**Hand-over after the visit: tracked cargo carrier platform**

The customer is a forestry and terrace-farming contractor. He runs his own machines and pays for their repairs. Two men now carry stone, posts and cut timber up paths that no tractor can use. He wants a radio-controlled tracked carrier, a 48 V series hybrid with a drop-side box. With his sister firms he would take 100 a year.

- Payload 2,000 kg, lashed, with its centre up to 200 mm above the load floor. A Euro pallet, 1,200 x 800 mm, must lie flat in the box.
- Load floor no higher than 650 mm, because much is loaded by hand.
- It must pass a 1,150 mm gap and be no longer than 1,800 mm, to turn on the terraces.
- Empty mass 380 kg, for his trailer.
- 8 kW of drive. 10 km/h empty, 7 km/h laden on firm level ground. It must climb, stand and hold on 25 degrees laden.
- Four hours of mixed work at a mean of 3 kW.
- At least 130 mm under the belly. Stumps must not leave it hung up.
- Any wall's rim takes 1 kN when shut, and the tailgate's also when open: men step on it.
- Radio control from 200 m. Emergency stops within reach from either side, to ISO 13850; stop category 1 to IEC 60204-1.
- Rain, mud and hosing down. Refuelling with the load aboard.
- His own mechanic changes tracks and wheel bearings with hand tools. A dead machine must be towable.

Works cost should stay near €12,000.

We are a medium-sized machinery builder with our own fabrication, machining and assembly. Foundries, forges, moulders, press shops, printers, platers and electronics houses are within reach.

---

**What the slope asks**

I start with 25 degrees laden, since it sizes the drive. My running estimate of the empty mass is 437 kg, already over the 380 asked, so I calculate with 2,437 kg. The slope pulls 2,437 x 9.81 x sin 25 = 10.1 kN. A 13-tooth sprocket in a 52.5 mm track has a pitch radius of 13 x 52.5 / 2π = 108.6 mm, so each side must hold 550 Nm. With a tenth of the weight as rolling resistance, climbing takes about 670 Nm.

Two 4 kW brushless motors give 15 Nm rated and 28 Nm peak. Through 32:1 at 93% that is 445 and 830 Nm, so 25 degrees is peak work, for short spells. The reducer bears 450 Nm rated and 900 peak. At 7,800 rpm the carrier does 10 km/h. A spring-applied 18 Nm brake on each motor holds 18 x 32 = 576 Nm, which is only 5% over the need. It must grow to 26 Nm, for 832 Nm, half over the need and still under the reducer's 900. There is room for a wider brake, but it must be a little shorter, as the heads of the fan's screws stand right behind it.

**Everything under the floor**

An engine behind the box would be simplest to reach. The carrier is 1,631 mm long without it, though, and the engine's 290 mm foot plate would take it past 1,800. So engine, battery, tank and electrics go in a hull between the tracks, under the load. With the belly at 150 mm and the hull's top at 538, the floor's surface comes to 582 mm, inside the 650.

The hull is 560 mm wide inside. Motors in line with the sprockets lose at once: motor and brake are 230 + 55 = 285 mm long, and each side has 280 before any gears. I lay the motors lengthwise and buy right-angle hypoid reducers. Their 30 mm offset lifts the motors 30 mm clear of the belly plate and 10 mm clear of its ribs.

Track pull stays off the gears. Each 40 mm shaft runs in two 6208 bearings in a turned housing. At peak torque the track pulls 830 / 0.1086 = 7.6 kN. The sprocket overhangs, so the outer bearing sees 7.6 x 89 / 48 = 14 kN. Another 2.6 kN of track tension would bring it to the static rating of about 19 kN, so this is a weak place, to be tested. Head first, the idler's two 6205 take 2 x 7.6 = 15 kN of their 15.6 before any tension. Stronger bearings or less peak torque must be settled before release.

**Tracks that a mechanic can change**

Five twin road wheels a side carry 2.4 kN each on average. Four stand 190 mm apart and the last 276 mm behind them, against tipping on the slope; whether a stump pressed into that gap throws the track is to be tested. I leave out suspension: at 10 km/h it buys little, and it costs money and height. Every wheel, idler and roller uses the same two 6205 bearings and two lip seals, so the mechanic stocks one set. Each wheel axle is a dead 25 mm bar between two 4 mm plates: 2.4 kN x 187 / 4 = 112 Nm, or 74 MPa. Head up on 25 degrees the last may take its side's whole 10.8 kN: 10.8 x 0.41 x 68 = 301 Nm at a bearing, or 198 MPa of C45's 305.

For tension I weigh a grease cylinder with a recoil spring against plain M12 rods. The rods win on cost and need only a spanner. The price is that a stone caught in the track loads the idler axle without relief. What track, rods and axle then bear must be worked out, or a spring added. The idler slides 70 mm in all, 50 of it toward slack. An arm 10 mm above the track stops it climbing off the 13 mm teeth, and unbolts for a track change.

Beside each idler, on the same axle, runs a free roller that reaches down to 107 mm. Driving tail first, it meets a stump in its path before the belly does and should roll over it. A third plate holds the axle's inner end, so the roller doesn't overhang.

**Steel frame, aluminium floor**

Two 40 x 60 x 3 crossmembers in S355 run right through the hull and hold the outer track plates. The track's middle lies nearer to the outer plate, which so takes 7 of a track's 12 kN. If one crossmember takes 60% of that, its moment at the frame plate is 4.2 x 187 = 785 Nm, about 93 MPa. Head up on 25 degrees, with all on the last wheel, the tail one takes 6.4 x 581 / 375 = 9.9 kN, and 219 MPa of 355; what shocks add is still to be calculated.

The floor is 4 mm 6061-T6 on 30 x 40 tubes at 222.5 mm pitch. It weighs 14 kg; steel of that thickness would weigh 40. The walls are frames of thin tube, 1.2 mm in the sides, with 1.2 mm sheet.

At 100 a year the cost aim rules out press tools and dies. Plates are laser-cut, with a few folds; tubes are sawn; chassis and bed are MIG welded and powder coated. The 1,000 road wheels a year are sand cast in A356 and turned, since a die would have to be paid off on too few. The belly rollers are cast the same way, with ten iron chills round the tread, because the thick ring where web meets rim would otherwise freeze late. I'll have the first one sawn through. Idlers are ductile iron. The control box is printed in nylon powder.

**Power, heat and leads**

A 48 V, 60 Ah battery holds 2.9 kWh, and a 3 kW petrol range extender adds 12 kWh in four hours. That is a mean of 3.7 kW before losses. The full 8 kW lasts 2.9 / (8 - 3) h, about 35 minutes.

Steel walls part the hull into rooms for electrics, engine, battery and tank. A fan draws air from the nose over the controllers, along the motors and into the engine's room. Cables pass the walls in slit grommets, so lugs go through first. The fuel hose keeps well below the battery's plugs. No electric lead crosses a moving joint.

The stop buttons sit on the headboard's corners, 690 mm high. They work a safety relay without software. It slows the drives at 0.2 g and drops power and sets the brakes after 1.5 s; from 10 km/h the stop takes 2.78 / 1.96 = 1.4 s.

**Putting it together, and getting back in**

The chassis is welded and coated first. Then come idlers, wheels, gear motors from above, shafts from outside, and tracks. Electrics, engine, battery and tank are lowered in before the bed is bolted on. For service the floor lifts out after three screws. Fuel goes in through an opening in the shut right side. A tow eye on the keel and a handle that frees both brakes deal with a dead machine.

**Check against the brief**

- Payload: to be tested. Crossmembers and wheel axles stay under yield without shocks; in S235 the two bearers that hold the straps would come near it if the edge rails gave no help, so all six 30 x 40 bearers are of S355. The whole is to be proof-loaded. Whether two 5 kN straps and the timbers hold the load on the slope is to be worked out.
- Pallet: met, 1,403 x 920 mm clear for 1,200 x 800.
- Floor height: met, 582 of 650 mm.
- Gap and length: met, 1,035 of 1,150 mm over bumpers and pin lanyards, and 1,631 of 1,800 mm.
- Empty mass: missed. The 437 kg is an estimate, to be weighed, and bigger brakes will add to it. Can the trailer carry that, or may the payload shrink for a lighter frame? The 57 kg too many are more than battery and engine weigh together.
- 8 kW: met, 2 x 4 kW. 10 km/h follows from the gearing; 7 km/h laden is to be tested.
- Climbing 25 degrees: within peak torque; grip and heating to be tested, the bearings of sprockets and idlers to be settled first. Holding: missed, as 576 against 550 Nm leaves no room for a weak brake.
- Standing on 25 degrees: I put the empty carrier's centre 350 mm high and 70 toward the head. With a load in the middle of the floor the joint centre is 705 high and 421 ahead of the last wheel, which tips head-up at about 31 degrees. With evenly spaced wheels it would be 335 ahead and tip at about 25, and a pallet pushed against the tailgate would tip at about 19. So the last wheels stand 705 x (tan 25 - tan 19) = 86 mm farther back. This pallet then just stands, with no margin, and this is to be tested. For margin a 90 mm timber keeps it off the tailgate, which brings about 30. With the tail uphill it is about 31, and the handbook will say so. A pallet against the headboard brings that down to about 26, so a 90 mm timber goes there too; pallet and timbers take 1,380 of the 1,403 mm. Both timbers come with the carrier, and the handbook asks for them.
- Four hours at 3 kW: not shown. Of 14.9 kWh, 2.9 are left for losses and auxiliaries, and 8.5 L of petrol must give 12; both need a sum, then a test.
- Belly: met at the plate, 148 of 130 mm at the drain plugs; missed at the rollers and track plates. The rollers at 107 and the track plates' edges at 85 are lower, so a 130 mm stone in a roller's path or close to a track will touch. Rollers of 72 mm radius would come up to 130, but the plates hold the wheels' axles at 105 and can't; will the customer take 107 and 85? Riding over stumps is to be tested; head first, the belly's sloping nose meets them before the rollers do.
- Rims at 1 kN: to be tested. A side's top rail reaches 188 MPa if it carries the load alone. With a man on the open gate's corner, its stile reaches 173 MPa above the brace; below it, both stiles must share the load. One stay alone would pull 4.5 kN against 15 at break. Hinges and latches are to be proof-loaded. The sides' rails and the gate's stiles are of S355 too; S235 yields at 235, only a quarter above the top rail's stress.
- Radio reach: to be tested; the receiver is rated for 500 m.
- Stops: button height met, 690 mm within 600 to 1,700; the sequence is right, but 1.4 of 1.5 s leaves little for the controllers' lag; stopping laden downhill missed. Head down on 25 degrees, 0.2 g makes it (sin 25 + 0.2) / cos 25 = tan 34.5, and it tips at 31. Backing down it tips at 30, so a ramp under tan 30 x cos 25 - sin 25 = 0.1 g, a longer relay delay and a slower descent must be worked out. Brakes of 26 Nm that bite on the move pull 2 x 832 / 0.1086 = 15.3 kN, and 23.9 x cos 25 x tan 30 = 12.5 kN tips it: they must bite in two steps, the first between the slope's 10.1 kN and that, the second at standstill, even when the supply fails. Until that is worked out the 18 Nm brakes stay, since their 2 x 576 / 0.1086 = 10.6 kN doesn't tip it with the timbers in.
- Weather and hosing: to be tested.
- Refuelling laden: met, through a 130 mm opening below the floor. Towing: the eye bears 12.5 kN, slope and rolling, at 12,500 / (2 x 13 x 6) = 80 MPa; whether the drives turn freely is to be tested.
- Tracks and wheel bearings with hand tools: to be tested. The inner tension nuts lie under the tail, close to the belly rollers. The bearings are pressed in, so a hand puller must be chosen. The axle of the roller under the track's upper run is one long bolt, screwed from outside into a nut plate on the hull. So bed and engine stay in when that roller comes out; only track, side cover and, on the right, the exhaust pipe come off first.
- Works cost: not costed. Laser and saw work, sand castings, screw tensioners, no suspension and one bearing set for all wheels serve it.

The model that follows has neither the timbers, the bigger brakes with their two steps nor the gentler stop. Its release waits for these, for the choice of bearings or peak torque, and for answers on the mass and the belly.

design.py (build123d, millimetres) builds the pieces and their assembly, and ends with product, the parts list, where each made piece names the folder of its shop programs. Its other words: bodies: what moves as one, the first standing still; joins: how the copies of a body hold; joints: a tree, each at 0 in the pose drawn; stops: copies that meet at the end of a range; couples: gears, screws, belts and cables; rolls: how it runs on the floor; cables: drawn only; order: each copy with the way it comes from, and how far; show: about six seconds of the product at work; along: threaded on before the wire is fixed; slings: cloth or cord fast to two bodies; bends: pressed aside as the other moves; carries: the load of its use; yearly: how many are made in a year; spec: the ratings, loads, sizes and flows of such a product; drives: what moves each axis; tools: tool points with their payload. Part 1 of 4:

FILE: design.py
"""Tracked cargo carrier: 48 V series hybrid, 2,000 kg payload, drop-side box.

x runs from the head (the lip) to the tail (the gate), z up. v is the distance out from the centre plane, s the side (-1 left, +1 right).
"""
import math
from collections import defaultdict

from build123d import *


# ---------------------------------------------------------------- sizes: track and wheels
TRACK_V, TRACK_W, TRACK_LINKS = 395, 200, 58  # rubber track 200 x 52.5 x 58
CARCASS, TREAD, CORD_DEPTH = 16, 14, 7
BLOCK_ROOT, BLOCK_TOP, BLOCK_INNER = 42, 33, (13, 34)  # long and short tread blocks in turn
HORN_H, HORN_ROOT, HORN_TOP, HORN_IN, HORN_W = 20, 21, 9, 14, 14
MESH_HOLE = (30, 24)
TRACK_SEAM = (2, 1)  # the mould's ribs leave two seams a link across the inner face
RUN_Z = CARCASS + TREAD
WHEEL_R, WHEEL_PITCH, WHEEL_FIRST = 75, 190, -440
WHEEL_Z = RUN_Z + WHEEL_R
WHEEL_X = [WHEEL_FIRST + k * WHEEL_PITCH for k in range(4)] + [406]  # the last stands farther back, against tipping on the slope
WHEEL_IN, WHEEL_WEB, WHEEL_RIM = 32, 10, 6
DRIVE_X, DRIVE_Z, SPROCKET_R, TEETH = -622, 218, 101.6, 13
IDLER_X, IDLER_Z, IDLER_R = 548, 202, 95
IDLER_HALF, IDLER_RIM, IDLER_WEB, IDLER_HOLE, IDLER_HOLE_R = 11, 11, 10, 30, 59
ROLLER_R, ROLLER_HALF, ROLLER_RIM, ROLLER_WEB = 95, 52, 7, 12
ROLLER_GROOVE, ROLLER_GROOVE_DEPTH = (8, 22), 4
ROLLER_CHILLS, ROLLER_CHILL_D = 10, 30  # in the mould round the tread, where the web meets the rim
CARRIER_X, CARRIER_R, CARRIER_WAIST = -10, 49, 27
TOP_RUN = math.atan2(IDLER_Z - DRIVE_Z, IDLER_X - DRIVE_X) + math.acos((SPROCKET_R - IDLER_R) / math.hypot(IDLER_X - DRIVE_X, IDLER_Z - DRIVE_Z))
CARRIER_Z = DRIVE_Z + (SPROCKET_R - CARRIER_R - (CARRIER_X - DRIVE_X) * math.cos(TOP_RUN)) / math.sin(TOP_RUN)

# One hub for all wheels: two bearings 6205 and two lip seals 32 x 52 x 7
BEARING_D, BEARING_BORE, BEARING_W, SEAL_W = 52, 25, 15, 7
HUB_R, HUB_HALF, HUB_BORE, SEAT_Z = 32, 59, 44, 35
STACK_Z, SEAT_D = SEAT_Z + BEARING_W, BEARING_D - 0.02  # the outer rings turn, and are pressed in, N7
WHEEL_SEAT_D = BEARING_D - 0.03  # P7 in the road wheels, whose aluminium hubs run warm under load and widen
SHOULDER_Z = SEAT_Z - 0.1  # the spacer sets the bearings apart, so the hub's shoulders never preload them
SLEEVE_D, AXLE_D, AXLE_SHORT = 32, BEARING_BORE - 0.06, 1  # an axle is shorter than its stack, so that its bolts clamp the inner rings
SPIGOT_D, SPIGOT_L, SEAT_PLAY = 16, 3.5, 0.3  # an axle sits in both plates, and its bolts bear no shear
AXLE_SHIM = (BEARING_BORE, 35, 1)  # chosen from 0.2 to 2 to fill the gap that the welded plates leave
CARRIER_HEAD, CARRIER_THREAD, CARRIER_NUT = (32, 10), 14, (40, 40, 10)  # the carrier roller's axle is one long bolt, drawn from outside
END_TAP, END_DRILL = 25, 32
TAP_DRILL = {5: 4.2, 6: 5, 8: 6.8, 10: 8.5, 12: 10.2}
CLEAR = {5: 5.5, 6: 6.6, 8: 9, 10: 11, 12: 13}
WELD_NUTS, PILOT_H = {6: (11, 5, 8), 8: (14, 6.5, 10.5), 12: (19, 10, 15)}, 0.8  # DIN 929: across flats, height, hole for the pilot

# ---------------------------------------------------------------- sizes: chassis
PLATE_T, HULL_V, SIDE_V = 4, 280, 471  # inner faces of frame plate and side plate
FRAME_V, SKIRT_V = HULL_V + PLATE_T, SIDE_V + PLATE_T
SLEEVE_L, COLLAR_L = SIDE_V - TRACK_V - STACK_Z, TRACK_V - STACK_Z - FRAME_V - AXLE_SHIM[2]
NOSE_X, HULL_TAIL, HULL_TOP, BELLY_Z = -706, 650, 538, 150  # the hull between the tracks
SKIRT_Z, NOTCH_Z, NOTCH_MOUTH, NOTCH_TOP, HUB_RELIEF = 85, 124, 72, 32, 84
SKIRT_TAIL = 587
JIG_HOLE, JIG_HOLE_D = (532, 160), 9  # a bar through all four plates lines them up for welding
BEAM_Z, BEAM_T, BEAM_X, BEAM_WINDOW = 230, 3, (-410, 370), (92, 126)
CROSS, CROSS_H, CROSS_WALL, CROSS_X, STUB_X = 40, 60, 3, (-175, 200), -335
CROSS_Z, STUB_Z = BEAM_Z - BEAM_T - CROSS_H / 2, BEAM_Z - BEAM_T - CROSS / 2
OUTRIGGER, OUTRIGGER_WALL, OUTRIGGER_X, OUTRIGGER_Z, OUTRIGGER_V, END_CAP_T = (40, 25), 2, -618, 372, 468, 2  # keeps the track from jumping the sprocket
OUTRIGGER_FOOT, OUTRIGGER_SCREWS = (90, 34, 6), (-33, 33)  # comes off for a change of track
OUTRIGGER_L = OUTRIGGER_V - FRAME_V - OUTRIGGER_FOOT[2]
RAIL, RAIL_WALL, VENT_D = 40, 3, 5
DOUBLER, DOUBLER_R, DOUBLER_T = (160, 170), 50, 8
LEDGE, LEDGE_X, LEDGE_Z = (35, 6), (-703, -160), 344  # stiffens the frame plate against the track's pull and carries the deck
WINDOWS, WINDOW_H, WINDOW_Z = {"electrics": (-360, 330), "engine": (12, 300), "battery": (285, 160)}, 98, 427  # x and length
COVER_X, COVER_H, COVER_T, COVER_ROWS = (-545, 382), 134, 1.5, 116
COVER_SCREWS = [(x, WINDOW_Z + k * COVER_ROWS / 2) for x in (-535, -175, 190, 372) for k in (-1, 1)]
FENDER_Z, FENDER_OUT, FENDER_L = 353, 126, 324  # a tab of the cover keeps the track's spray from the engine's vents
VENT, VENT_PITCH, VENTS, PIPE_WAY = (88, 8), 12, 24, (84, 44)
TRAY_T, SHELF_T, TRAY_R, NOSE_T, NOSE_Z, BAY_TAIL, SHELF_Z, SHELF_RIM = 3, 2, 3, 3, 188, 384, 330, 400
TRAY_SLOPE, TRAY_RISE, TRAY_Z = math.radians(50), 39, BELLY_Z + TRAY_T
TRAY_X = NOSE_X + NOSE_T + TRAY_T / 2 * math.sin(TRAY_SLOPE)
TRAY_PATH = [(TRAY_X, BELLY_Z + TRAY_T / 2 + TRAY_RISE), (TRAY_X + TRAY_RISE / math.tan(TRAY_SLOPE), BELLY_Z + TRAY_T / 2), (BAY_TAIL, BELLY_Z + TRAY_T / 2), (BAY_TAIL, SHELF_Z - SHELF_T)]
SHELF_PATH = [(BAY_TAIL - 3, SHELF_Z - SHELF_T / 2), (HULL_TAIL - 6, SHELF_Z - SHELF_T / 2), (HULL_TAIL - 6, SHELF_RIM)]
KEEL_T, KEEL_H, BELLY_RIB_H, BELLY_RIB_X = 6, 50, 20, (-548, -430, -310)  # a grid that bears a stone under the drives
TOW_EYE, TOW_R, TOW_HOLE = (-730, 220), 24, 22  # the keel's end, for a shackle of 2 t
DRAIN_X = (CROSS_X[0], 120, CROSS_X[1])  # one for each room
BAR, BAR_V, BAR_X = (30, 10), 215, (-135, 375)  # floor bars
BAR_TOP = TRAY_Z + BAR[1]
# Three steel walls part the hull into rooms for electrics, engine, battery and tank
BULKHEAD_X, FIREWALL_X, TANK_WALL_X, BULKHEAD_T, BULKHEAD_TOP = CROSS_X[0] + CROSS / 2, 170, 386, 1.5, 576
INLET, INLET_PITCH, INLETS, INLET_AT = (116, 9), 13.5, 10, (-80, 472)  # cooling air, sheltered by the headboard
EAR_BASE, EAR_R = 78, 26
GUIDE_X, GUIDE_D, GUIDE_V, GUIDE_LEGS, GUIDE_R = -85, 12, 490, (62, 62), 20
SCRAPER_X, SCRAPER_W, SCRAPER_T, SCRAPER_SCREWS = (-500, -362), 40, 6, (-396, -374)

# ---------------------------------------------------------------- sizes: tensioner
TENSION = (-50, 20)  # a new track is taut at +3, which leaves 32 mm of its length for bedding in and wear
EYE_T, EYE_R, EYE_TAIL, EYE_NECK, ROD_OFF = 26, 19, 30, 22, 16  # the rod stands off its plate, for a spanner on the nut
ROD_L, ROD_IN, ROD_PITCH, LONG_NUT, JAM_NUT = 170, 15, 1.75, 36, 6  # the jam nut locks the rod in its eye
LUG_T, LUG_FOOT, LUG_BASE, LUG_SCREWS = 22, 70, 6, 50
LUG_X = IDLER_X - EYE_TAIL - JAM_NUT + TENSION[0] - LONG_NUT - LUG_T / 2
BOOT_L = 76  # a blind boot closes the hull round each inner rod
ROLLER_V = HULL_V - EYE_T - SLEEVE_L - STACK_Z
CHEEK_V = ROLLER_V - STACK_Z - SLEEVE_L - AXLE_SHIM[2] - PLATE_T  # a third plate carries the axle's inner end, so the belly roller doesn't overhang
IDLER_AXLE_V = (CHEEK_V + AXLE_SHORT, SKIRT_V + EYE_T - AXLE_SHORT)
BIG_WASHER = (13, 35, 5)  # DIN 6340 M12

# ---------------------------------------------------------------- sizes: drive
SPROCKET_T, TOOTH_TIP, TOOTH_ROOT_W, TOOTH_TIP_W, PILOT_D = 15, 115, 23, 12, 100
FLANGE_D, FLANGE_T, BOLT_CIRCLE, BOLTS = 148, 12, 126, 8
HUB_V, PILOT_L, BOSS_D, HUB_L = TRACK_V - SPROCKET_T / 2 - FLANGE_T, 19, 64, 56.5
DRUM_V, DRUM_FACE, DRUM_WALL, CAP_SEAT = TRACK_V + SPROCKET_T / 2, 465, 12, 68
CAP_D, CAP_H, CAP_RING, CAP_RING_T, CAP_WALL, CAP_SPIGOT = 74, 30, 98, 4, 4, 10
MAIN_D, MAIN_BORE, MAIN_W = 80, 40, 18  # bearings 6208
HOUSING_V, HOUSING_L, HOUSING_D, HOUSING_FLANGE, MOUNT_CIRCLE = FRAME_V + DOUBLER_T, 81, 94, 134, 114
MAIN_V, MAIN_SEAL = (297, 345), (50, 68, 8)
SHAFT_V, SHAFT_COLLAR = (215, HUB_V + HUB_L - 0.5), 48
SHAFT_END_D, SHAFT_SEAT_D = MAIN_BORE - 0.05, MAIN_BORE + 0.01  # f7 under hub and reducer, k5 under the bearings
KEY, KEY_DEPTH, KEYWAY_TO = (12, 8), 5, 23.3  # DIN 6885 A
KEYS = {"Reducer key": (70, 255, (1,)), "Hub key": (50, 403, (1, -1))}  # length, v, and sides of the shaft
KEY_SEAT, KEY_FLOOR = KEY[0] - 0.03, MAIN_BORE / 2 - KEY_DEPTH  # P9 in the shaft
SHAFT_WASHER = (54, 10)
RATIO, GEAR_D, GEAR_FLANGE, MOTOR_V, GEAR_NECK, HYPOID = 32, 116, 130, 115, 112, 30  # the hypoid's offset lifts the motor off the belly
MOTOR_D, MOTOR_L, MOTOR_FLANGE, MOTOR_SPIGOT, MOTOR_CIRCLE, MOTOR_SHAFT, TAIL_SHAFT = 130, 230, 14, 110, 145, 22, 15
MOTOR_BOX_R, MOTOR_LEADS, LEAD_PITCH = 82, 165, 20
BRAKE_D, BRAKE_L, BRAKE_CIRCLE, BRAKE_LEAD, BRAKE_LEVER = 126, 55, 112, 44, 20
MOTOR_X, MOTOR_Z = DRIVE_X + GEAR_NECK, DRIVE_Z + HYPOID

# ---------------------------------------------------------------- sizes: bed and walls
HEAD_X, TAIL_X, BOX_V, BOX_Z, BOX_TOP = -740, 735, 500, 390, 800
FACE, DEPTH, TUBE_WALL, SKIN_T = 30, 40, 1.2, 1.2  # frame tube 30 x 40
WALL_V, WALL_H, MID_Z = BOX_V - DEPTH / 2, BOX_TOP - BOX_Z, (BOX_Z + BOX_TOP) / 2
SEAMS = (-706, -300, 136, 654)  # a side is three frames in a row
FRAMES = dict(zip(("Head", "Middle", "Tail"), zip(SEAMS, SEAMS[1:])))
PANEL_H = (WALL_H - 3 * FACE) / 2
FLOOR_T, BEARER_WALL, BEARER_PITCH, FLOOR_V = 4, 1.5, 222.5, BOX_V - DEPTH - 3  # a pallet's foot between bearers gives 130 MPa
FLOOR_X, FLOOR_Z = (HEAD_X + FACE, TAIL_X - FACE), HULL_TOP + DEPTH
BEARER_X = [FLOOR_X[0] + FACE / 2 + k * BEARER_PITCH for k in range(6)]
FLOOR_PLAY, KEEPER, KEEPER_GAP = 2, (12, 3), 1  # the floor lifts out: its head edge lies under a strip, its tail edge is screwed down
FLOOR_SCREWS = [(680, y) for y in (-300, 0, 300)]
HAND_SLOT, HAND_SLOT_AT = (100, 30), (590, 370)  # over the tracks, where they drain the box too
LASHING_EYE, LASHING_V = (60, 48, 26, 6), 370  # width, drop, hole, thickness; straps of 5 kN hook in under the bed
LASHING_LAP, LASHING_BEARERS = 30, {1: 1, 5: -1}  # bearer: side; an eye lies on the bearer's upright wall and is welded all round
FILLER, FILLER_V = (BEARER_PITCH - FACE, DEPTH - 2, 1.5), 282  # keeps the tracks' mud out of the hull
BED_LUG, BED_LUG_HOLE, BED_BOLT_V = (40, 36, 6), 15, 306
BED_BOLTS = {k: BEARER_X[0] + k * BEARER_PITCH + way * (FACE + BED_LUG[0]) / 2 for k, way in ((0, 1), (1, -1), (2, 1), (4, -1), (5, 1), (6, -1))}  # bearer: x
RAIL_X = BEARER_X[3]
RAIL_L = 2 * (HULL_TAIL - RAIL_X)
PIVOT_Z, PIVOT_GAP, BUSH_D, PIN_D, PIN_PLAY = 460, 4, 16, 10, 0.5  # the sides' pivots
PIVOT_SCREW, LATCH_SCREW, SHIM_T = (40, 13, 7), (8, 11, 4), 1  # shoulder, thread and head of ISO 7379 10 x 40 and of the latch's low-head screw
DISC_SPRING = (10.2, 20, 0.8, 1.35)  # DIN 2093 B 20, squeezed to 1.0: 650 N, so 18 N at its tip turn the latch
POST_X = SEAMS[-1] + PIVOT_GAP + FACE / 2
TAIL_BEARER_W, TAIL_BEAM, TAIL_BEAM_Z, TAIL_BEAM_V = 80, (50, 30), 387, BOX_V - END_CAP_T
TAIL_BEARER_L, BEARER_CAP_T, BEARER_CAP_DROP = 2 * FLOOR_V, 3, 50  # a cap closes each end of the tail bearer and runs down the post as its gusset
BRACE, BRACE_H, RIB_W, RIB_Y = 25, 50, 40, -110
BRACE_Z, SKIN_X = HULL_TOP + BRACE_H / 2, FLOOR_X[0] - BRACE
HEAD_STRIP, HEAD_STRIP_Z = (10, 3), 778  # takes the rub of the load off the top rail
BUTTRESS_T, BUTTRESS_D, BUTTRESS_FOOT = 6, 50, 364  # outside the headboard; its foot bears on the nose when the load pushes
STOP_X, STOP_V, STOP_D, BUFFER_D, BUFFER_H = BEARER_X[::2], 418, 28, 40, 30  # a falling side squeezes its buffers by up to a third
STOP_THREAD, BOSS_THREAD = (14, 19, 0.5), (16, 21, 0.3)  # threaded depth, drilled depth, countersink
STOP_L = HULL_TOP - PIVOT_Z - DEPTH / 2 - BUFFER_H
HINGE_X, HINGE_Z, HINGE_Y = 728, 370, (-340, 0, 340)
KNUCKLE, KNUCKLE_T, KNUCKLE_BASE, KNUCKLE_GAP, KNUCKLE_HOLE = 20, 35, 20, 1.5, 11  # gaps and holes take the tolerances of two weldments
HINGE_L, CLIP_GROOVE, CLIP_T = 3 * KNUCKLE_T + 2 * KNUCKLE_GAP, 8, 1
GATE_OPEN = 90
STAY_X, STAY_Z, STAY_V, STAY_D, STAY_EYE = (677, 717), 522, 400, 4, (18, 3)  # two cord stays hold the open gate level: x on bed and gate
STAY_LUG = (20, 2 * (HULL_TOP - STAY_Z) - 5, CLEAR[8], PLATE_T)
STAY_BRACKET_W, STAY_BRACKET_NOSE, STAY_BRACKET_R = TAIL_BEARER_W - 2 * BEARER_WALL, 24, 8  # reaches from wall to wall of the tail bearer
STAY_L = math.dist((STAY_X[0], STAY_Z), (HINGE_X + STAY_Z - HINGE_Z, HINGE_Z + HINGE_X - STAY_X[1]))
LATCH_Z, LATCH_T, LATCH_GAP, LATCH_W, LATCH_L, LATCH_PROUD, CAP_L = 662, 30, 2.5, 35, 42, 6, 40
DROP_X, DROP_V = (SEAMS[-1] + FLOOR_X[1]) / 2, BOX_V + LATCH_PROUD - LATCH_W / 2
DROP_D, DROP_L, DROP_HEAD, DROP_HEAD_H, DROP_HOLE, CAP_HOLE = 12, 108, 26, 36, 14, 13
DROP_Z = LATCH_Z + 3 * LATCH_T + 2 * LATCH_GAP
PIN_RING, RING_GROOVE = (9.5, 2), 2.6  # an O-ring on the pin swells out under the cap of the post, so the pin can't bounce out
LANYARD_X, LANYARD_Z, LANYARD_PILOT = POST_X, 643, 2.3
STILE_VENTS, STILE_VENT_D = (652, 724), 4
TURN_Z, TURN_PLATE, TURN_T, TURN_EDGE, TURN_HOLE, TURN_STOP, BOSS_PROUD = 767, (50, 86), 6, 11, (31, -9), (24, 8), 1
GUARD, BUMPER_D, BUMPER_L, LEAF = (26, 62), 15, 92, (24, 3)
LIP_T, LIP_ANGLE, LIP_L, LIP_V, LIP_CORNER, RIM_D, RIM_WALL, RIM_START = 2, 24, 158, 492, 80, 14, 1.5, 5
LIP_ROOT = (HEAD_X + 2, BOX_TOP + LIP_T / 2)
LIP_WAY = (-math.cos(math.radians(LIP_ANGLE)), math.sin(math.radians(LIP_ANGLE)))
LIP_PATH = [(LIP_ROOT[0] + LIP_L * LIP_WAY[0], LIP_ROOT[1] + LIP_L * LIP_WAY[1]), LIP_ROOT, (FLOOR_X[0], LIP_ROOT[1])]

ENGINE_X, ENGINE_FEET, MOUNT_H, MOUNT_D = WINDOWS["engine"][0], 125, 20, 30
ENGINE_Z, CRANK_Z, SHROUD_Y, SHROUD_R, AIR_FILTER, RECTIFIER_TOP = BAR_TOP + MOUNT_H, 120, -90, 110, (120, 96, 66), 114
# The baffle parts the engine's room: its fan and carburettor draw through the left cover, and the warm air leaves through the right one
BAFFLE_T, BAFFLE_GAP, BAFFLE_SCREWS = 1.5, 5, [(x, CRANK_Z + z) for x in (-88, 88) for z in (-88, 88)]
OUTLET, PORT_Y, PIPE_D, PIPE_WALL, PIPE_R = (0, 150, 262), 40, 22, 1.2, 50
PIPE_JOG, PIPE_DROP, PIPE_END = 305, 76, 495  # the pipe leaves through the right cover, steps down at 45 degrees, and ends under the side
PIPE_FLANGE, PIPE_SCREWS, PIPE_GASKET_T = (72, 34), (-27, 27), 1  # upright at the engine's port, level at the silencer's outlet
PIPE_LEGS = (PIPE_JOG - OUTLET[1] - PIPE_GASKET_T, PIPE_END - PIPE_JOG - PIPE_DROP)
BATTERY, BATTERY_X, BATTERY_FEET = (150, 390, 335), 302, 52
TANK, TANK_X, TANK_R, TANK_STRAPS = (204, 360, 142), 505, 20, 52
FUEL_TAP_H, FUEL_TAP_L = 10, 22  # the tap sits at the tank's floor
NECK_Z, NECK_SLOPE, NECK_D, NECK_ENDS, NECK_CAP = 472, math.radians(14), 34, (-90, 90), (50, 22)  # the filler neck, measured from where it passes the frame plate; it ends short of the open side's heel
NECK_HOLE, NECK_SCREWS, NECK_FLANGE, FUEL_OPENING = 44, (-36, 36), (92, 48, 3), 130  # a hand reaches the cap through the shut side
PAD, PAD_SQUEEZED = (160, 280, 6), 4
TANK_Z, TANK_TOP = SHELF_Z + PAD_SQUEEZED, PAD_SQUEEZED + TANK[2]
STRAP_W, STRAP_T, STRAP_FOOT, STRAP_HOLE = 25, 1.5, 36, TANK[1] / 2 + 23
STRAP_PATH = [(TANK[1] / 2 * k + (STRAP_T / 2 + out) * k, z + STRAP_T / 2) for k, out, z in ((-1, STRAP_FOOT, 0), (-1, 0, 0), (-1, 0, TANK_TOP), (1, 0, TANK_TOP), (1, 0, 0), (1, STRAP_FOOT, 0))]
DECK_X, DECK, DECK_T, DECK_SCREWS = -364, (412, 544), 3, (-552, -172)  # it reaches the bulkhead, so the fan draws its air along the motors
DECK_Z, LEDGE_V = LEDGE_Z + LEDGE[1] + DECK_T, HULL_V - LEDGE[0] / 2
DECK_WAY, WAY_R = (-255, 201, 90, 78), 12  # opening for the leads and for the air that has cooled a controller: x, v, length, width
FOOT_T, LUG_Z = 4, 22  # the heavy terminals' height over the deck
# Units on the deck: body, places, and mounting holes about the unit's middle
DECK_UNITS = {
    "Controller": ((160, 100, 60), [(-400, -200), (-400, 200)], [(x, y) for x in (-88, 88) for y in (-35, 35)]),
    "Contactor": ((56, 60, 66), [(-535, 0)], [(-19, -40), (19, 40)]),
    "Main fuse": ((76, 34, 34), [(-280, -120)], [(-47, 0), (47, 0)]),
    "Fuse box": ((100, 50, 36), [(-260, 106)], [(0, -34), (0, 34)]),
    "Converter": ((64, 70, 30), [(-280, 0)], [(-41, 0), (41, 0)]),
    "Safety relay": ((44, 100, 40), [(-186, 0)], [(0, -66), (0, 66)]),
    "Control box": ((156, 112, 42), [(-416, 0)], [(0, -65), (0, 65)]),
}
FUSE_WAYS, FUSE_STUD, CONVERTER_POSTS, RELAY_POSTS = [14 * (k - 2.5) for k in range(6)], 24, (-24, -8, 8, 24), [14 * (k - 2.5) for k in range(6)]
CONTROLLER_POSTS, RECEIVER_POSTS = {"stop": -62, "board": -38, "hall": -8, "resistor": 20, "minus": 60}, (-24, 0, 24)
# Units behind the nose plate: body (across, high, deep), place (y, z), mounting holes
NOSE_UNITS = {
    "Charger": ((200, 105, 55), (110, 450), [(x, y) for x in (-109, 109) for y in (-40, 40)]),
    "Receiver": ((80, 64, 32), (-205, 432), [(-49, 0), (49, 0)]),
}
PANEL_Z, PANEL_D, PANEL_DEEP = 325, 22, 48
PANEL_Y = {"Antenna": -210, "Isolator": -120, "Brake release": 55, "Key switch": 110, "Mains inlet": 195}
EARTH_Y, STUD_L = 240, 15
# A stop button on each head corner, 0.6 to 1.7 m high as ISO 13850 asks, and struck from beside the tracks
STOP_BOX, STOP_BOX_V, STOP_BOX_Z, STOP_BOX_FEET = (72, 72, 50), 385, 690, [(-45, 0), (45, 0)]
STOP_GLAND, GLAND_HOLE = (-620, 470), 12.4  # its cable passes skin and frame plate at this height
FAN, FAN_T, FAN_BORE, FAN_Z, RESISTOR_T = 120, 38, 114, 288, 28
FAN_SLOT, FAN_PITCH = 8.5, 11  # too narrow for a finger
FAN_SCREWS = [(x, y) for x in (-52.5, 52.5) for y in (-52.5, 52.5)]
GROMMET_HOLE, GROMMETS = 20, {"Large grommet": 11, "Small grommet": 7}  # bores; lugs and plugs pass the hole, and the slit grommet goes in after them
# Where cables and fuel hose pass the walls: y, z
HEAVY_WAYS = {"plus": (-243, 435), "left minus": (-243, 460), "right minus": (-243, 485)}
LIGHT_WAYS = {"battery": (-215, 460), "auxiliary minus": (-215, 485)}
ENGINE_WAYS = {"engine": (82, 432), "generator plus": (160, 425), "generator minus": (186, 425)}
HOSE_Y, HOSE_Z = -240, (260, TANK_Z + 24)
BATTERY_WAYS = [("Large grommet", way) for way in HEAVY_WAYS.values()] + [("Small grommet", way) for way in LIGHT_WAYS.values()]
WALLS = {
    "Bulkhead": (BULKHEAD_X, BATTERY_WAYS + [("Small grommet", way) for way in ENGINE_WAYS.values()]),
    "Firewall": (FIREWALL_X, BATTERY_WAYS + [("Large grommet", (HOSE_Y, HOSE_Z[0]))]),
    "Tank wall": (TANK_WALL_X, [("Large grommet", (HOSE_Y, HOSE_Z[1]))]),
}
CASE, CASE_WALL, LID_T, BOARD, BOARD_CORNER, BOARD_Z = DECK_UNITS["Control box"][0], 3, 4, (126, 86, 1.6), 2, 11
BOARD_HOLES = [(x, y) for x, reach in ((-58, 38), (11, 19), (58, 38)) for y in (-reach, reach)]
LID_HOLES = [(x, y) for x in (-72, 72) for y in (-50, 50)]
GASKET_T, LID_GAP, LID_SPIGOT, CASE_BOSS = 2, 1.4, 3, 5
LID_RESTS = [(x, y) for x in (-60, 60) for y in (-52, 52)]  # the lid's spigots land on these ribs when the gasket is squeezed by 30%
CABLE_SEAL = 14  # each lead is plugged in with the lid off, and laid with its slit seal in a notch of the wall
PLUGS = {name: (22 * (k % 5 - 2), 32 * (-1 if k < 5 else 1)) for k, name in enumerate(
    ("receiver", "left controller", "supply", "left brake", "battery", "stop", "contactor", "right controller", "right brake", "engine"))}

X, Y, Z = Vector(1, 0, 0), Vector(0, 1, 0), Vector(0, 0, 1)
UP = (Align.CENTER, Align.CENTER, Align.MIN)
DOWN = (Align.CENTER, Align.CENTER, Align.MAX)


# ---------------------------------------------------------------- shared features
def outline(points, plane=Plane.XY):
    """A closed sketch through points; a third number rounds that corner."""
    with BuildSketch(plane) as shape:
        Polygon(*[p[:2] for p in points], align=None)
        for u, v, radius in (p for p in points if len(p) == 3):
            fillet(shape.vertices().sort_by_distance((u, v, 0))[0], radius)
    return shape.sketch


def turned(profile):
    """A solid of revolution about z from (radius, z) points."""
    with BuildPart() as piece:
        revolve(outline(profile, Plane.XZ), Axis.Z)
    return piece.part


def both_ends(half):
    """A profile that is the same above and below z = 0, from its upper half."""
    return half + [(p[0], -p[1], *p[2:]) for p in reversed(half)]


def ring(bore, outside, length, edge=0.0):
    with BuildPart() as piece:
        Cylinder(outside / 2, length, align=UP)
        Cylinder(bore / 2, length, align=UP, mode=Mode.SUBTRACT)
        if edge:
            chamfer(piece.edges().filter_by(GeomType.CIRCLE), edge)
    return piece.part


def tapped_end(size, z, way, thread=END_TAP, drill=END_DRILL, mouth=1.0):
    """Profile of a countersunk blind thread in the end face at z, from the axis outward; way points out of the face."""
    core = TAP_DRILL[size] / 2
    point = core / math.tan(math.radians(70))
    return [(0, z - way * (drill + point)), (core, z - way * drill), (core, z - way * thread), (size / 2, z - way * thread), (size / 2, z - way * mouth), (size / 2 + mouth, z)]


def tube(w, h, wall, length, mitred=False):
    """Hollow section along z from 0; mitred ends leave the +x side long."""
    with BuildPart() as piece:
        with BuildSketch(Plane.XY.offset(-w * mitred)):
            RectangleRounded(w, h, 2 * wall)
            RectangleRounded(w - 2 * wall, h - 2 * wall, wall, mode=Mode.SUBTRACT)
        extrude(amount=length + 2 * w * mitred)
        if mitred:
            split(bisect_by=Plane((0, 0, 0), z_dir=(1, 0, 1)))
            split(bisect_by=Plane((0, 0, length), z_dir=(1, 0, -1)))
    return piece.part


def plate(length, width, thickness, corner=0.0, holes=()):
    """A centred rectangle on z = 0, with holes (x, y, d)."""
    with BuildPart() as piece:
        with BuildSketch():
            RectangleRounded(length, width, corner) if corner else Rectangle(length, width)
            for x, y, d in holes:
                with Locations((x, y)):
                    Circle(d / 2, mode=Mode.SUBTRACT)
        extrude(amount=thickness)
    return piece.part


def fold_section(path, thickness, radii):
    """Section of a sheet whose middle follows path in the XZ plane, with these inside radii at its bends."""
    points = [Vector(*p) for p in path]
    ways = [(b - a).normalized() for a, b in zip(points, points[1:])]
    normals = [Vector(-w.Y, w.X) for w in ways]
    faces = []
    for side in (1, -1):
        face = [tuple(points[0] + normals[0] * side * thickness / 2)[:2]]
        for corner, a, b, radius in zip(points[1:], normals, normals[1:], radii):
            place = corner + (a + b) * (side * thickness / 2 / (1 + a.dot(b)))
            face.append((place.X, place.Y, radius if a.cross(b).Z * side > 0 else radius + thickness))
        faces.append(face + [tuple(points[-1] + normals[-1] * side * thickness / 2)[:2]])
    return outline(faces[1] + faces[0][::-1], Plane.XZ)


def bent(corners, radius, d, wall=0.0):
    """Rod or tube along corners, with bends of one radius."""
    with BuildPart() as piece:
        with BuildLine() as path:
            FilletPolyline(*corners, radius=radius)
        with BuildSketch(Plane(corners[0], z_dir=Vector(corners[1]) - Vector(corners[0]))):
            Circle(d / 2)
            if wall:
                Circle(d / 2 - wall, mode=Mode.SUBTRACT)
        sweep(path=path.line)
    return piece.part


def hanging_lug(width, drop, hole, thickness, hole_drop):
    """A plate eye that hangs from its welded edge on y = 0."""
    with BuildPart() as piece:
        extrude(outline([(-width / 2, 0), (-width / 2, -drop, 0.4 * width), (width / 2, -drop, 0.4 * width), (width / 2, 0)]), thickness)
        with Locations((0, -hole_drop)):
            Hole(hole / 2)
    return piece.part


def circle_of(diameter, count, start=0.0):
    return [(diameter / 2 * math.cos(a), diameter / 2 * math.sin(a)) for a in (math.radians(start + 360 * k / count) for k in range(count))]


def at(point, z=Z, x=None):
    """A place with its z axis along z."""
    return Plane(point, x_dir=x or (Y if abs(Vector(z).X) > 0.9 else X), z_dir=z).location


SPROCKET_BOLTS, MOUNT_BOLTS = circle_of(BOLT_CIRCLE, BOLTS, 180 / BOLTS), circle_of(MOUNT_CIRCLE, 6)
MOTOR_BOLTS, BRAKE_BOLTS = circle_of(MOTOR_CIRCLE, 4, 45), circle_of(BRAKE_CIRCLE, 4, 45)


# ---------------------------------------------------------------- chassis
def scallops():
    """Lower edge of side plate and frame plate, from the head to the tail."""
    edge = [(WHEEL_X[0] - 62, SKIRT_Z, 10)]
    for x in (w + WHEEL_PITCH / 2 for w in WHEEL_X[:-1]):
        edge += [(x - NOTCH_MOUTH / 2, SKIRT_Z, 6), (x - NOTCH_TOP / 2, NOTCH_Z, 6), (x + NOTCH_TOP / 2, NOTCH_Z, 6), (x + NOTCH_MOUTH / 2, SKIRT_Z, 6)]
    return edge + [(WHEEL_X[-1] + 54, SKIRT_Z, 6), (WHEEL_X[-1] + 70, SKIRT_Z + 13, 10), (SKIRT_TAIL, IDLER_Z - 38, 10)]


def idler_slot():
    with BuildSketch() as slot:
        with Locations((IDLER_X + sum(TENSION) / 2, IDLER_Z)):
            SlotCenterToCenter(TENSION[1] - TENSION[0], BEARING_BORE + 0.4)
    return slot.sketch


def axle_holes(seat):
    """Holes that both plates of a track frame have: axle seats, idler slot, the tension lug's screws, and the jig's hole."""
    with BuildSketch() as holes:
        with Locations([(x, WHEEL_Z) for x in WHEEL_X]):
            Circle((seat + SEAT_PLAY) / 2)
        add(idler_slot())
        with Locations((LUG_X, IDLER_Z - LUG_SCREWS / 2), (LUG_X, IDLER_Z + LUG_SCREWS / 2)):
            Circle(CLEAR[8] / 2)
        with Locations(JIG_HOLE):
            Circle(JIG_HOLE_D / 2)
    return holes.sketch


def make_side_plate():
    top = [(SKIRT_TAIL, 266, 12), (408, 266, 20), (274, BEAM_Z, 20), (BEAM_X[0] - 4, BEAM_Z, 10), (-466, 258, 60), (-516, 273, 30), (DRIVE_X + 20, 256), (DRIVE_X + 20, 118, 5)]
    with BuildPart() as piece:
        with BuildSketch():
            add(outline(scallops() + top))
            with Locations((DRIVE_X, DRIVE_Z)):
                Circle(HUB_RELIEF, mode=Mode.SUBTRACT)
            add(axle_holes(SPIGOT_D), mode=Mode.SUBTRACT)
        extrude(amount=PLATE_T)
    return piece.part


def make_frame_plate():
    """The hull's side, and the inner plate of the track frame"""
    top = [(SKIRT_TAIL, 285, 30), (HULL_TAIL, SHELF_Z - 12, 10), (HULL_TAIL, HULL_TOP), (NOSE_X, HULL_TOP), (NOSE_X, NOSE_Z - 20, 10), (NOSE_X + 30, BELLY_Z - 18, 10)]
    with BuildPart() as piece:
        with BuildSketch():
            add(outline(scallops() + top))
            add(axle_holes(BEARING_BORE), mode=Mode.SUBTRACT)
            with Locations((CARRIER_X, CARRIER_Z)):
                Circle((BEARING_BORE + SEAT_PLAY) / 2, mode=Mode.SUBTRACT)
            with Locations([(x, CROSS_Z - 0.2) for x in CROSS_X]):
                RectangleRounded(CROSS + 0.4, CROSS_H + 0.4, 5, mode=Mode.SUBTRACT)
            with Locations([(OUTRIGGER_X + x, OUTRIGGER_Z) for x in OUTRIGGER_SCREWS]):
                Circle(WELD_NUTS[8][2] / 2, mode=Mode.SUBTRACT)
            with Locations((DRIVE_X, DRIVE_Z)):
                Circle(MAIN_D / 2 + 0.15, mode=Mode.SUBTRACT)
                with Locations(MOUNT_BOLTS):
                    Circle(CLEAR[10] / 2, mode=Mode.SUBTRACT)
            for x, length in WINDOWS.values():
                with Locations((x, WINDOW_Z)):
                    RectangleRounded(length, WINDOW_H, 20, mode=Mode.SUBTRACT)
            with Locations(COVER_SCREWS):
                Circle(WELD_NUTS[6][2] / 2, mode=Mode.SUBTRACT)
            with Locations(STOP_GLAND):
                Circle(GLAND_HOLE / 2, mode=Mode.SUBTRACT)
            with Locations((TANK_X, NECK_Z)):  # the filler neck on the right; on the left these holes air the tank's room
                Circle(NECK_HOLE / 2, mode=Mode.SUBTRACT)
                with Locations([(x, 0) for x in NECK_SCREWS]):
                    Circle(CLEAR[8] / 2, mode=Mode.SUBTRACT)
        extrude(amount=PLATE_T)
    return piece.part


def make_roller_cheek():
    """A web between the hull's tail wall and the shelf, slotted for the idler axle."""
    wall, top, depth = BAY_TAIL + TRAY_T / 2, SHELF_Z - SHELF_T, EYE_R + 12
    with BuildPart() as piece:
        with BuildSketch():
            add(outline([(wall, TRAY_Z + TRAY_R), (SKIRT_TAIL + 4, IDLER_Z - depth, 20), (SKIRT_TAIL + 4, IDLER_Z + depth, 20), (IDLER_X - 50, top), (wall, top)]))
            add(idler_slot(), mode=Mode.SUBTRACT)
            with Locations((wall + 58, top - 70)):
                Circle(38, mode=Mode.SUBTRACT)
        extrude(amount=PLATE_T)
    return piece.part


def make_keel():
    """Runs from the tow eye through the nose plate to the first crossmember."""
    (x, z), nose, end = TOW_EYE, NOSE_X + NOSE_T, CROSS_X[0] - CROSS / 2
    with BuildPart() as piece:
        with BuildSketch():
            add(outline([(x, z - TOW_R), (nose + 3, z - TOW_R), (nose + 39, TRAY_Z), (end, TRAY_Z), (end, TRAY_Z + KEEL_H), (nose + 90, TRAY_Z + KEEL_H, 40),
                         (nose + 10, z + TOW_R + 12, 5), (nose, z + TOW_R + 12), (nose, z + TOW_R), (x, z + TOW_R)]))
            with Locations(TOW_EYE):
                Circle(TOW_R)
                Circle(TOW_HOLE / 2, mode=Mode.SUBTRACT)
        extrude(amount=KEEL_T)
    return piece.part


BELLY_RIB_L = HULL_V - KEEL_T / 2


def make_belly_rib():
    """Its clipped corners clear the welds and let water run to the drain."""
    half, clip = BELLY_RIB_L / 2, 7
    with BuildPart() as piece:
        extrude(outline([(clip - half, 0), (half - clip, 0), (half, clip), (half, BELLY_RIB_H), (-half, BELLY_RIB_H), (-half, clip)]), KEEL_T)
    return piece.part


def make_beam_top():
    middle = sum(BEAM_X) / 2
    with BuildPart() as piece:
        with BuildSketch():
            with Locations((middle, (FRAME_V + SIDE_V) / 2 - TRACK_V)):
                Rectangle(BEAM_X[1] - BEAM_X[0], SIDE_V - FRAME_V)
            with Locations((CARRIER_X, 0)):
                RectangleRounded(*BEAM_WINDOW, 3, mode=Mode.SUBTRACT)
            with Locations([(x, 0) for x in SCRAPER_SCREWS]):
                Circle(CLEAR[6] / 2, mode=Mode.SUBTRACT)
        extrude(amount=BEAM_T)
    return piece.part


def make_roller_ear():
    rise = CARRIER_Z - BEAM_Z
    with BuildPart() as piece:
        with BuildSketch():
            with BuildLine():
                crown = CenterArc((0, 0), EAR_R, 20, 140)
                Polyline(crown @ 1, (-EAR_BASE / 2, -rise), (EAR_BASE / 2, -rise), crown @ 0)
            make_face()
            Circle((BEARING_BORE + SEAT_PLAY) / 2, mode=Mode.SUBTRACT)
        extrude(amount=PLATE_T)
    return piece.part


def make_drive_doubler():
    return plate(*DOUBLER, DOUBLER_T, DOUBLER_R, [(0, 0, MAIN_D + 0.3)] + [(x, y, CLEAR[10]) for x, y in MOUNT_BOLTS])


def make_ledge():
    with BuildPart() as piece:
        with Locations((sum(LEDGE_X) / 2, 0)):
            Box(LEDGE_X[1] - LEDGE_X[0], *LEDGE, align=UP)
        with Locations([(x, 0) for x in DECK_SCREWS]):
            Hole(3)
    return piece.part


def make_crossmember():
    return tube(CROSS, CROSS_H, CROSS_WALL, 2 * SIDE_V)


def make_beam_stub():
    return tube(CROSS, CROSS, CROSS_WALL, SIDE_V - FRAME_V)


def vented(w, h, wall, length):
    """A tube that is capped at both ends, with a drain in the middle of its +y face."""
    with BuildPart() as piece:
        add(tube(w, h, wall, length))
        with Locations(at((0, h / 2, length / 2), Y)):
            Hole(VENT_D / 2, 2 * wall)
    return piece.part


def make_outrigger():
    return vented(*OUTRIGGER, OUTRIGGER_WALL, OUTRIGGER_L)


def make_outrigger_foot():
    return plate(*OUTRIGGER_FOOT, 5, [(x, 0, CLEAR[8]) for x in OUTRIGGER_SCREWS])


def make_outrigger_cap():
    return plate(*OUTRIGGER, END_CAP_T, 2 * OUTRIGGER_WALL)


RAIL_HOLES = [(BED_BOLT_V - FRAME_V, RAIL_L / 2 + x - RAIL_X) for x in BED_BOLTS.values()]


def make_rail():
    with BuildPart() as piece:
        extrude(outline([(0, 0), (RAIL, 0), (RAIL, RAIL_WALL), (RAIL_WALL, RAIL_WALL), (RAIL_WALL, RAIL), (0, RAIL)]), RAIL_L)
        with Locations([at((x, 0, z), Y) for x, z in RAIL_HOLES]):
            Hole(WELD_NUTS[12][2] / 2)
    return piece.part


BAR_HOLES = [x + k * reach for x, reach in ((ENGINE_X, ENGINE_FEET), (BATTERY_X, BATTERY_FEET)) for k in (-1, 1)]


def make_floor_bar():
    with BuildPart() as piece:
        with Locations((sum(BAR_X) / 2, 0)):
            Box(BAR_X[1] - BAR_X[0], *BAR, align=UP)
        with Locations([(x, 0) for x in BAR_HOLES]):
            Hole(4)
    return piece.part


def make_belly_tray():
    with BuildPart() as piece:
        extrude(fold_section(TRAY_PATH, TRAY_T, [TRAY_R] * 2), HULL_V, both=True)
        with Locations([at((BAY_TAIL, s * (HULL_V - ROD_OFF), IDLER_Z), X) for s in (-1, 1)]):
            Hole(GROMMET_HOLE / 2, TRAY_T)  # the inner tension rods' boots
        with Locations([(x, 0, BELLY_Z) for x in DRAIN_X]):
            Hole(GROMMET_HOLE / 2, 2 * TRAY_T)
    return piece.part


STRAP_SCREWS = [(TANK_X + i * TANK_STRAPS, j * STRAP_HOLE) for i in (-1, 1) for j in (-1, 1)]


def make_tail_shelf():
    with BuildPart() as piece:
        extrude(fold_section(SHELF_PATH, SHELF_T, [TRAY_R]), HULL_V, both=True)
        with Locations(STRAP_SCREWS):
            Hole(8.7 / 2, 1000)  # self-clinching nuts M6
        with Locations((TANK_X, 0)):
            with GridLocations(TANK[0], PAD[1], 2, 2):
                Hole(6, 1000)  # spilt fuel drains outside the hull
    return piece.part


NOSE_NUTS = [(y + u, z + w) for _, (y, z), feet in NOSE_UNITS.values() for u, w in feet]


def make_nose_plate():
    """Drawn as seen from inside: x is the carrier's y, y its z."""
    holes = [(y, PANEL_Z, PANEL_D + 0.4) for y in PANEL_Y.values()]
    holes += [(y, z, 6.4) for y, z in NOSE_NUTS] + [(EARTH_Y, PANEL_Z, 5)]  # self-clinching nuts and stud M5
    with BuildPart() as piece:
        with BuildSketch():
            with Locations((0, (NOSE_Z - 4 + HULL_TOP) / 2)):
                Rectangle(2 * HULL_V, HULL_TOP - NOSE_Z + 4)
            for x, y, d in holes:
                with Locations((x, y)):
                    Circle(d / 2, mode=Mode.SUBTRACT)
            with Locations(INLET_AT):
                with GridLocations(INLET_PITCH, 0, INLETS, 1):
                    SlotOverall(*INLET, rotation=90, mode=Mode.SUBTRACT)
            with Locations((0, TOW_EYE[1])):
                Rectangle(KEEL_T + 0.4, 2 * TOW_R + 0.4, mode=Mode.SUBTRACT)
        extrude(amount=NOSE_T)
    return piece.part


def partition(name, foot):
    """A wall across the hull with the holes for its grommets, drawn as seen from the tail: x is the carrier's y, y its z."""
    with BuildSketch() as shape:
        with Locations((0, (foot + BULKHEAD_TOP) / 2)):
            Rectangle(2 * HULL_V, BULKHEAD_TOP - foot)
        with Locations([way for _, way in WALLS[name][1]]):
            Circle(GROMMET_HOLE / 2, mode=Mode.SUBTRACT)
    return shape.sketch


def make_bulkhead():
    with BuildPart() as piece:
        with BuildSketch():
            add(partition("Bulkhead", TRAY_Z))
            with Locations((0, FAN_Z)):
                for x in (FAN_PITCH * (k - 4.5) for k in range(10)):
                    with Locations((x, 0)):
                        SlotOverall(round(2 * math.sqrt((FAN_BORE / 2) ** 2 - x * x)), FAN_SLOT, rotation=90, mode=Mode.SUBTRACT)
                with Locations(FAN_SCREWS):
                    Circle(CLEAR[5] / 2, mode=Mode.SUBTRACT)
        extrude(amount=BULKHEAD_T)
    return piece.part


def make_firewall():
    with BuildPart() as piece:
        with BuildSketch():
            add(partition("Firewall", TRAY_Z))
            with Locations([(s * BAR_V, TRAY_Z) for s in (-1, 1)]):
                Rectangle(BAR[0] + 1, 2 * BAR[1] + 1, mode=Mode.SUBTRACT)
        extrude(amount=BULKHEAD_T)
    return piece.part


def make_tank_wall():
    with BuildPart() as piece:
        extrude(partition("Tank wall", SHELF_Z), BULKHEAD_T)
    return piece.part


COVER_PATH = [(WINDOW_Z + COVER_H / 2 - FENDER_Z, COVER_T / 2), (0, COVER_T / 2), (0, FENDER_OUT)]


def cover(s):
    """The cover of one side's three windows. x points up from the fender, y along the hull from the engine's middle, z outward."""
    def spot(x, z):
        return z - FENDER_Z, s * (x - ENGINE_X)

    slots = [VENT_PITCH * (k - (VENTS - 1) / 2) for k in range(VENTS)]
    with BuildPart() as piece:
        extrude(fold_section(COVER_PATH, COVER_T, [TRAY_R]), FENDER_L / 2, both=True)
        with Locations(spot(sum(COVER_X) / 2, WINDOW_Z)):
            add(plate(COVER_H, COVER_X[1] - COVER_X[0], COVER_T, 6))
        with BuildSketch():
            with Locations([spot(*screw) for screw in COVER_SCREWS]):
                Circle(CLEAR[6] / 2)
            with Locations([spot(ENGINE_X + x, WINDOW_Z) for x in slots if s < 0 or abs(x) > PIPE_WAY[0] / 2 + VENT[1]]):
                SlotOverall(*VENT)
            if s > 0:
                with Locations(spot(ENGINE_X + OUTLET[0], ENGINE_Z + OUTLET[2])):
                    RectangleRounded(*PIPE_WAY[::-1], 8)
        extrude(amount=COVER_T, mode=Mode.SUBTRACT)
    return piece.part


def make_side_cover():
    return cover(-1)


def make_exhaust_cover():
    return cover(1)


def make_track_guide():
    return bent([(0, -GUIDE_LEGS[0], 0), (0, 0, 0), (0, 0, GUIDE_LEGS[1])], GUIDE_R, GUIDE_D)


def make_scraper():
    tip, root = SCRAPER_X
    half = [(tip, 8, 3), (tip + 30, SCRAPER_W / 2, 5), (root, SCRAPER_W / 2, 3)]
    with BuildPart() as piece:
        extrude(outline(both_ends(half)[::-1]), SCRAPER_T)
        with Locations([(x, 0) for x in SCRAPER_SCREWS]):
            Hole(3)
    return piece.part


# ---------------------------------------------------------------- track and wheels
def track_arcs():
    """The track's inner face as arcs (x, z, radius, from, to); straight runs join them under the wheels and along the top."""
    def bow(wheel, x, z, r):
        radius = ((x - wheel) ** 2 + (z - RUN_Z) ** 2 - r * r) / (2 * (z - RUN_Z - r))
        return radius, math.asin(abs(x - wheel) / (radius - r))
    (tail, lift), (head, drop) = bow(WHEEL_X[-1], IDLER_X, IDLER_Z, IDLER_R), bow(WHEEL_X[0], DRIVE_X, DRIVE_Z, SPROCKET_R)
    down, round_again = -math.pi / 2, 1.5 * math.pi
    return [(WHEEL_X[-1], RUN_Z + tail, tail, down, down + lift), (IDLER_X, IDLER_Z, IDLER_R, down + lift, TOP_RUN),
            (DRIVE_X, DRIVE_Z, SPROCKET_R, TOP_RUN, round_again - drop), (WHEEL_X[0], RUN_Z + head, head, round_again - drop, round_again)]

def track_loop(out):
    """All that lies within the track's inner face, grown by out."""
    spots = [[(x + (r + out) * math.cos(a), z + (r + out) * math.sin(a)) for a in (start, (start + end) / 2, end)] for x, z, r, start, end in track_arcs()]
    with BuildSketch() as loop:
        with BuildLine():
            for arc in spots:
                ThreePointArc(*arc)
            Line(spots[1][2], spots[2][0])
            Line(spots[3][2], spots[0][0])
        make_face()
    return loop.sketch


def track_stations(shift):
    """One place a link on the cord line, y pointing outward; with no shift, at the sprocket holes."""
    cord = track_loop(CORD_DEPTH).face().outer_wire()
    first = cord.param_at_point((DRIVE_X - SPROCKET_R - CORD_DEPTH, DRIVE_Z, 0))
    middle, stations = cord.center(CenterOf.BOUNDING_BOX), []
    for k in range(TRACK_LINKS):
        u = (first + (k + shift) / TRACK_LINKS) % 1
        point, way = cord.position_at(u), cord.tangent_at(u)
        way *= 1 if Z.cross(way).dot(point - middle) > 0 else -1
        stations.append(Location(point, math.degrees(math.atan2(way.Y, way.X))))
    return stations


def make_track():
    """Drawn in the XY plane about its middle; cores and cords lie inside the rubber."""
    back = CARCASS - CORD_DEPTH
    block = outline([(-BLOCK_ROOT / 2, back - 4), (BLOCK_ROOT / 2, back - 4), (BLOCK_TOP / 2, back + TREAD), (-BLOCK_TOP / 2, back + TREAD)])
    horn = outline([(-HORN_TOP / 2, -CORD_DEPTH - HORN_H), (HORN_TOP / 2, -CORD_DEPTH - HORN_H), (HORN_ROOT / 2, 2 - CORD_DEPTH), (-HORN_ROOT / 2, 2 - CORD_DEPTH)])
    features = []
    for side in (-1, 1):
        for k, station in enumerate(track_stations(0.5 + side / 4)):
            inner = BLOCK_INNER[k % 2]
            features.append(station * Pos(0, 0, side * inner) * Solid.extrude(block.face(), Z * side * (TRACK_W / 2 - inner)))
        features += [station * Pos(0, 0, side * HORN_IN) * Solid.extrude(horn.face(), Z * side * HORN_W) for station in track_stations(0.5)]
    with BuildPart() as piece:
        with BuildSketch():
            add(track_loop(CARCASS) - track_loop(0))
            with Locations([station * Pos(0, -CORD_DEPTH) for shift in (0.25, 0.75) for station in track_stations(shift)]):
                Rectangle(TRACK_SEAM[0], 2 * TRACK_SEAM[1], mode=Mode.SUBTRACT)
        extrude(amount=TRACK_W / 2, both=True)
        with Locations(track_stations(0)):
            Box(MESH_HOLE[0], 2 * CARCASS, MESH_HOLE[1], mode=Mode.SUBTRACT)
        add(features)
    return piece.part


def hub_inside(seat):
    return [(HUB_BORE / 2, SHOULDER_Z), (seat / 2, SHOULDER_Z), (seat / 2, HUB_HALF - 1), (seat / 2 + 1, HUB_HALF)]


WHEEL_DISH = [(HUB_R, HUB_HALF), (HUB_R + 1, WHEEL_IN + WHEEL_WEB + 1, 4), (WHEEL_R - WHEEL_RIM - 1.5, WHEEL_IN + WHEEL_WEB - 1, 4), (WHEEL_R - WHEEL_RIM, HUB_HALF)]
WHEEL_WAIST = [(WHEEL_R, WHEEL_IN), (HUB_R, WHEEL_IN - 2, 4)]
IDLER_DISH = [(HUB_R, HUB_HALF), (HUB_R + 2, IDLER_WEB / 2, 5), (IDLER_R - IDLER_RIM - 1, IDLER_WEB / 2, 3), (IDLER_R - IDLER_RIM, IDLER_HALF)]
ROLLER_DISH = [(HUB_R, HUB_HALF), (HUB_R + 2, ROLLER_WEB / 2 + 1, 5), (ROLLER_R - ROLLER_RIM - 3, ROLLER_WEB / 2, 5), (ROLLER_R - ROLLER_RIM + 1, ROLLER_HALF)]


def make_road_wheel():
    return turned(both_ends(hub_inside(WHEEL_SEAT_D) + WHEEL_DISH + [(WHEEL_R, HUB_HALF, 2)] + WHEEL_WAIST))


def idler_windows():
    """Six cast holes, drafted from the parting."""
    with BuildPart() as windows:
        with Locations(circle_of(2 * IDLER_HOLE_R, 6)):
            add(turned([(0, -IDLER_WEB), (IDLER_HOLE / 2 + 0.5, -IDLER_WEB), (IDLER_HOLE / 2, 0), (IDLER_HOLE / 2 + 0.5, IDLER_WEB), (0, IDLER_WEB)]))
    return windows.part


def make_idler():
    with BuildPart() as piece:
        add(turned(both_ends(hub_inside(SEAT_D) + IDLER_DISH + [(IDLER_R, IDLER_HALF, 3)])))
        add(idler_windows(), mode=Mode.SUBTRACT)
    return piece.part


def make_belly_roller():
    with BuildPart() as piece:
        add(turned(both_ends(hub_inside(SEAT_D) + ROLLER_DISH + [(ROLLER_R, ROLLER_HALF, 3)])))
        with Locations((0, 0, ROLLER_GROOVE[0])):
            add(ring(2 * (ROLLER_R - ROLLER_GROOVE_DEPTH), 2 * ROLLER_R + 2, ROLLER_GROOVE[1] - ROLLER_GROOVE[0]), mode=Mode.SUBTRACT)
    return piece.part


def make_carrier_roller():
    return turned(both_ends(hub_inside(SEAT_D) + [(CARRIER_R, HUB_HALF, 2), (CARRIER_R, WHEEL_IN - 1), (CARRIER_WAIST, WHEEL_IN - 1)]))


AXLE_ENDS = (HULL_V + AXLE_SHORT - TRACK_V, SIDE_V + SPIGOT_L - TRACK_V)


def make_wheel_axle():
    """Pushed in from the hull's side until its shoulder meets the side plate."""
    (low, high), r, spigot = AXLE_ENDS, AXLE_D / 2, SPIGOT_D / 2
    shoulder = high - SPIGOT_L
    return turned(tapped_end(12, low, -1) + [(r - 0.5, low), (r, low + 0.5), (r, shoulder - 1), (r - 1, shoulder), (spigot, shoulder), (spigot, high - 0.5), (spigot - 0.5, high)] + tapped_end(12, high, 1)[::-1])


CARRIER_AXLE_L = SKIRT_V - HULL_V - AXLE_SHORT


def make_carrier_axle():
    """Turned from hexagon bar; z = 0 lies under its head."""
    r, shoulder = AXLE_D / 2, -CARRIER_AXLE_L
    with BuildPart() as piece:
        add(hexagon(*CARRIER_HEAD))
        add(turned([(p[0], p[1] + shoulder) for p in shank(12, CARRIER_THREAD)] + [(r - 1, shoulder), (r, shoulder + 1), (r, 0), (0, 0)]))
    return piece.part


def make_carrier_nut():
    """Welded inside the hull, over the axle's hole."""
    return plate(*CARRIER_NUT, 3, [(0, 0, 12)])


IDLER_AXLE_L = IDLER_AXLE_V[1] - IDLER_AXLE_V[0]


def make_idler_axle():
    r, length = AXLE_D / 2, IDLER_AXLE_L
    return turned(tapped_end(12, 0, -1) + [(r - 1, 0), (r, 1), (r, length - 1), (r - 1, length)] + tapped_end(12, length, 1)[::-1])


def make_bearing_spacer():
    return ring(BEARING_BORE, SLEEVE_D, 2 * SEAT_Z, 0.5)


def make_seal_sleeve():
    return ring(BEARING_BORE, SLEEVE_D, SLEEVE_L, 0.5)


def make_long_sleeve():
    return ring(BEARING_BORE, SLEEVE_D, COLLAR_L, 0.5)


def make_tension_eye():
    with BuildPart() as piece:
        with BuildSketch() as shape:
            Circle(EYE_R)
            with Locations((-EYE_TAIL / 2, 0)):
                Rectangle(EYE_TAIL, EYE_NECK)
            fillet([v for v in shape.vertices() if -EYE_R < v.X < 0], 7)
            Circle(BEARING_BORE / 2, mode=Mode.SUBTRACT)
        extrude(amount=EYE_T)
        with Locations(at((-EYE_TAIL, 0, ROD_OFF), X)):
            Cylinder(6, EYE_TAIL, align=UP, mode=Mode.SUBTRACT)
    return piece.part


def make_tension_lug():
    """z is the rod's axis, and the foot lies on y = -ROD_OFF."""
    foot, half = -ROD_OFF, EYE_NECK / 2
    side = [(LUG_FOOT / 2, foot), (LUG_FOOT / 2, foot + LUG_BASE), (half, foot + LUG_BASE, 5.5), (half, half, 9)]
    with BuildPart() as piece:
        extrude(outline(side + [(-p[0], *p[1:]) for p in reversed(side)]), LUG_T)
        Hole(CLEAR[12] / 2)
        with Locations([at((k * LUG_SCREWS / 2, 0, LUG_T / 2), Y) for k in (-1, 1)]):
            Hole(CLEAR[8] / 2)
    return piece.part


# ---------------------------------------------------------------- drive
def make_sprocket():
    root = math.asin(TOOTH_ROOT_W / 2 / SPROCKET_R)
    foot = SPROCKET_R * math.cos(root)
    with BuildPart() as piece:
        with BuildSketch() as shape:
            with Locations(Rot(0, 0, 180)):
                Circle(SPROCKET_R)
            with PolarLocations(0, TEETH, 180):
                Polygon((foot - 5, -TOOTH_ROOT_W / 2), (foot, -TOOTH_ROOT_W / 2), (TOOTH_TIP, -TOOTH_TIP_W / 2), (TOOTH_TIP, TOOTH_TIP_W / 2),
                        (foot, TOOTH_ROOT_W / 2), (foot - 5, TOOTH_ROOT_W / 2), align=None)
            fillet(shape.vertices(), 4)
            Circle(PILOT_D / 2 + 0.15, mode=Mode.SUBTRACT)
            with Locations(SPROCKET_BOLTS):
                Circle(CLEAR[10] / 2, mode=Mode.SUBTRACT)
        extrude(amount=SPROCKET_T)
    return piece.part
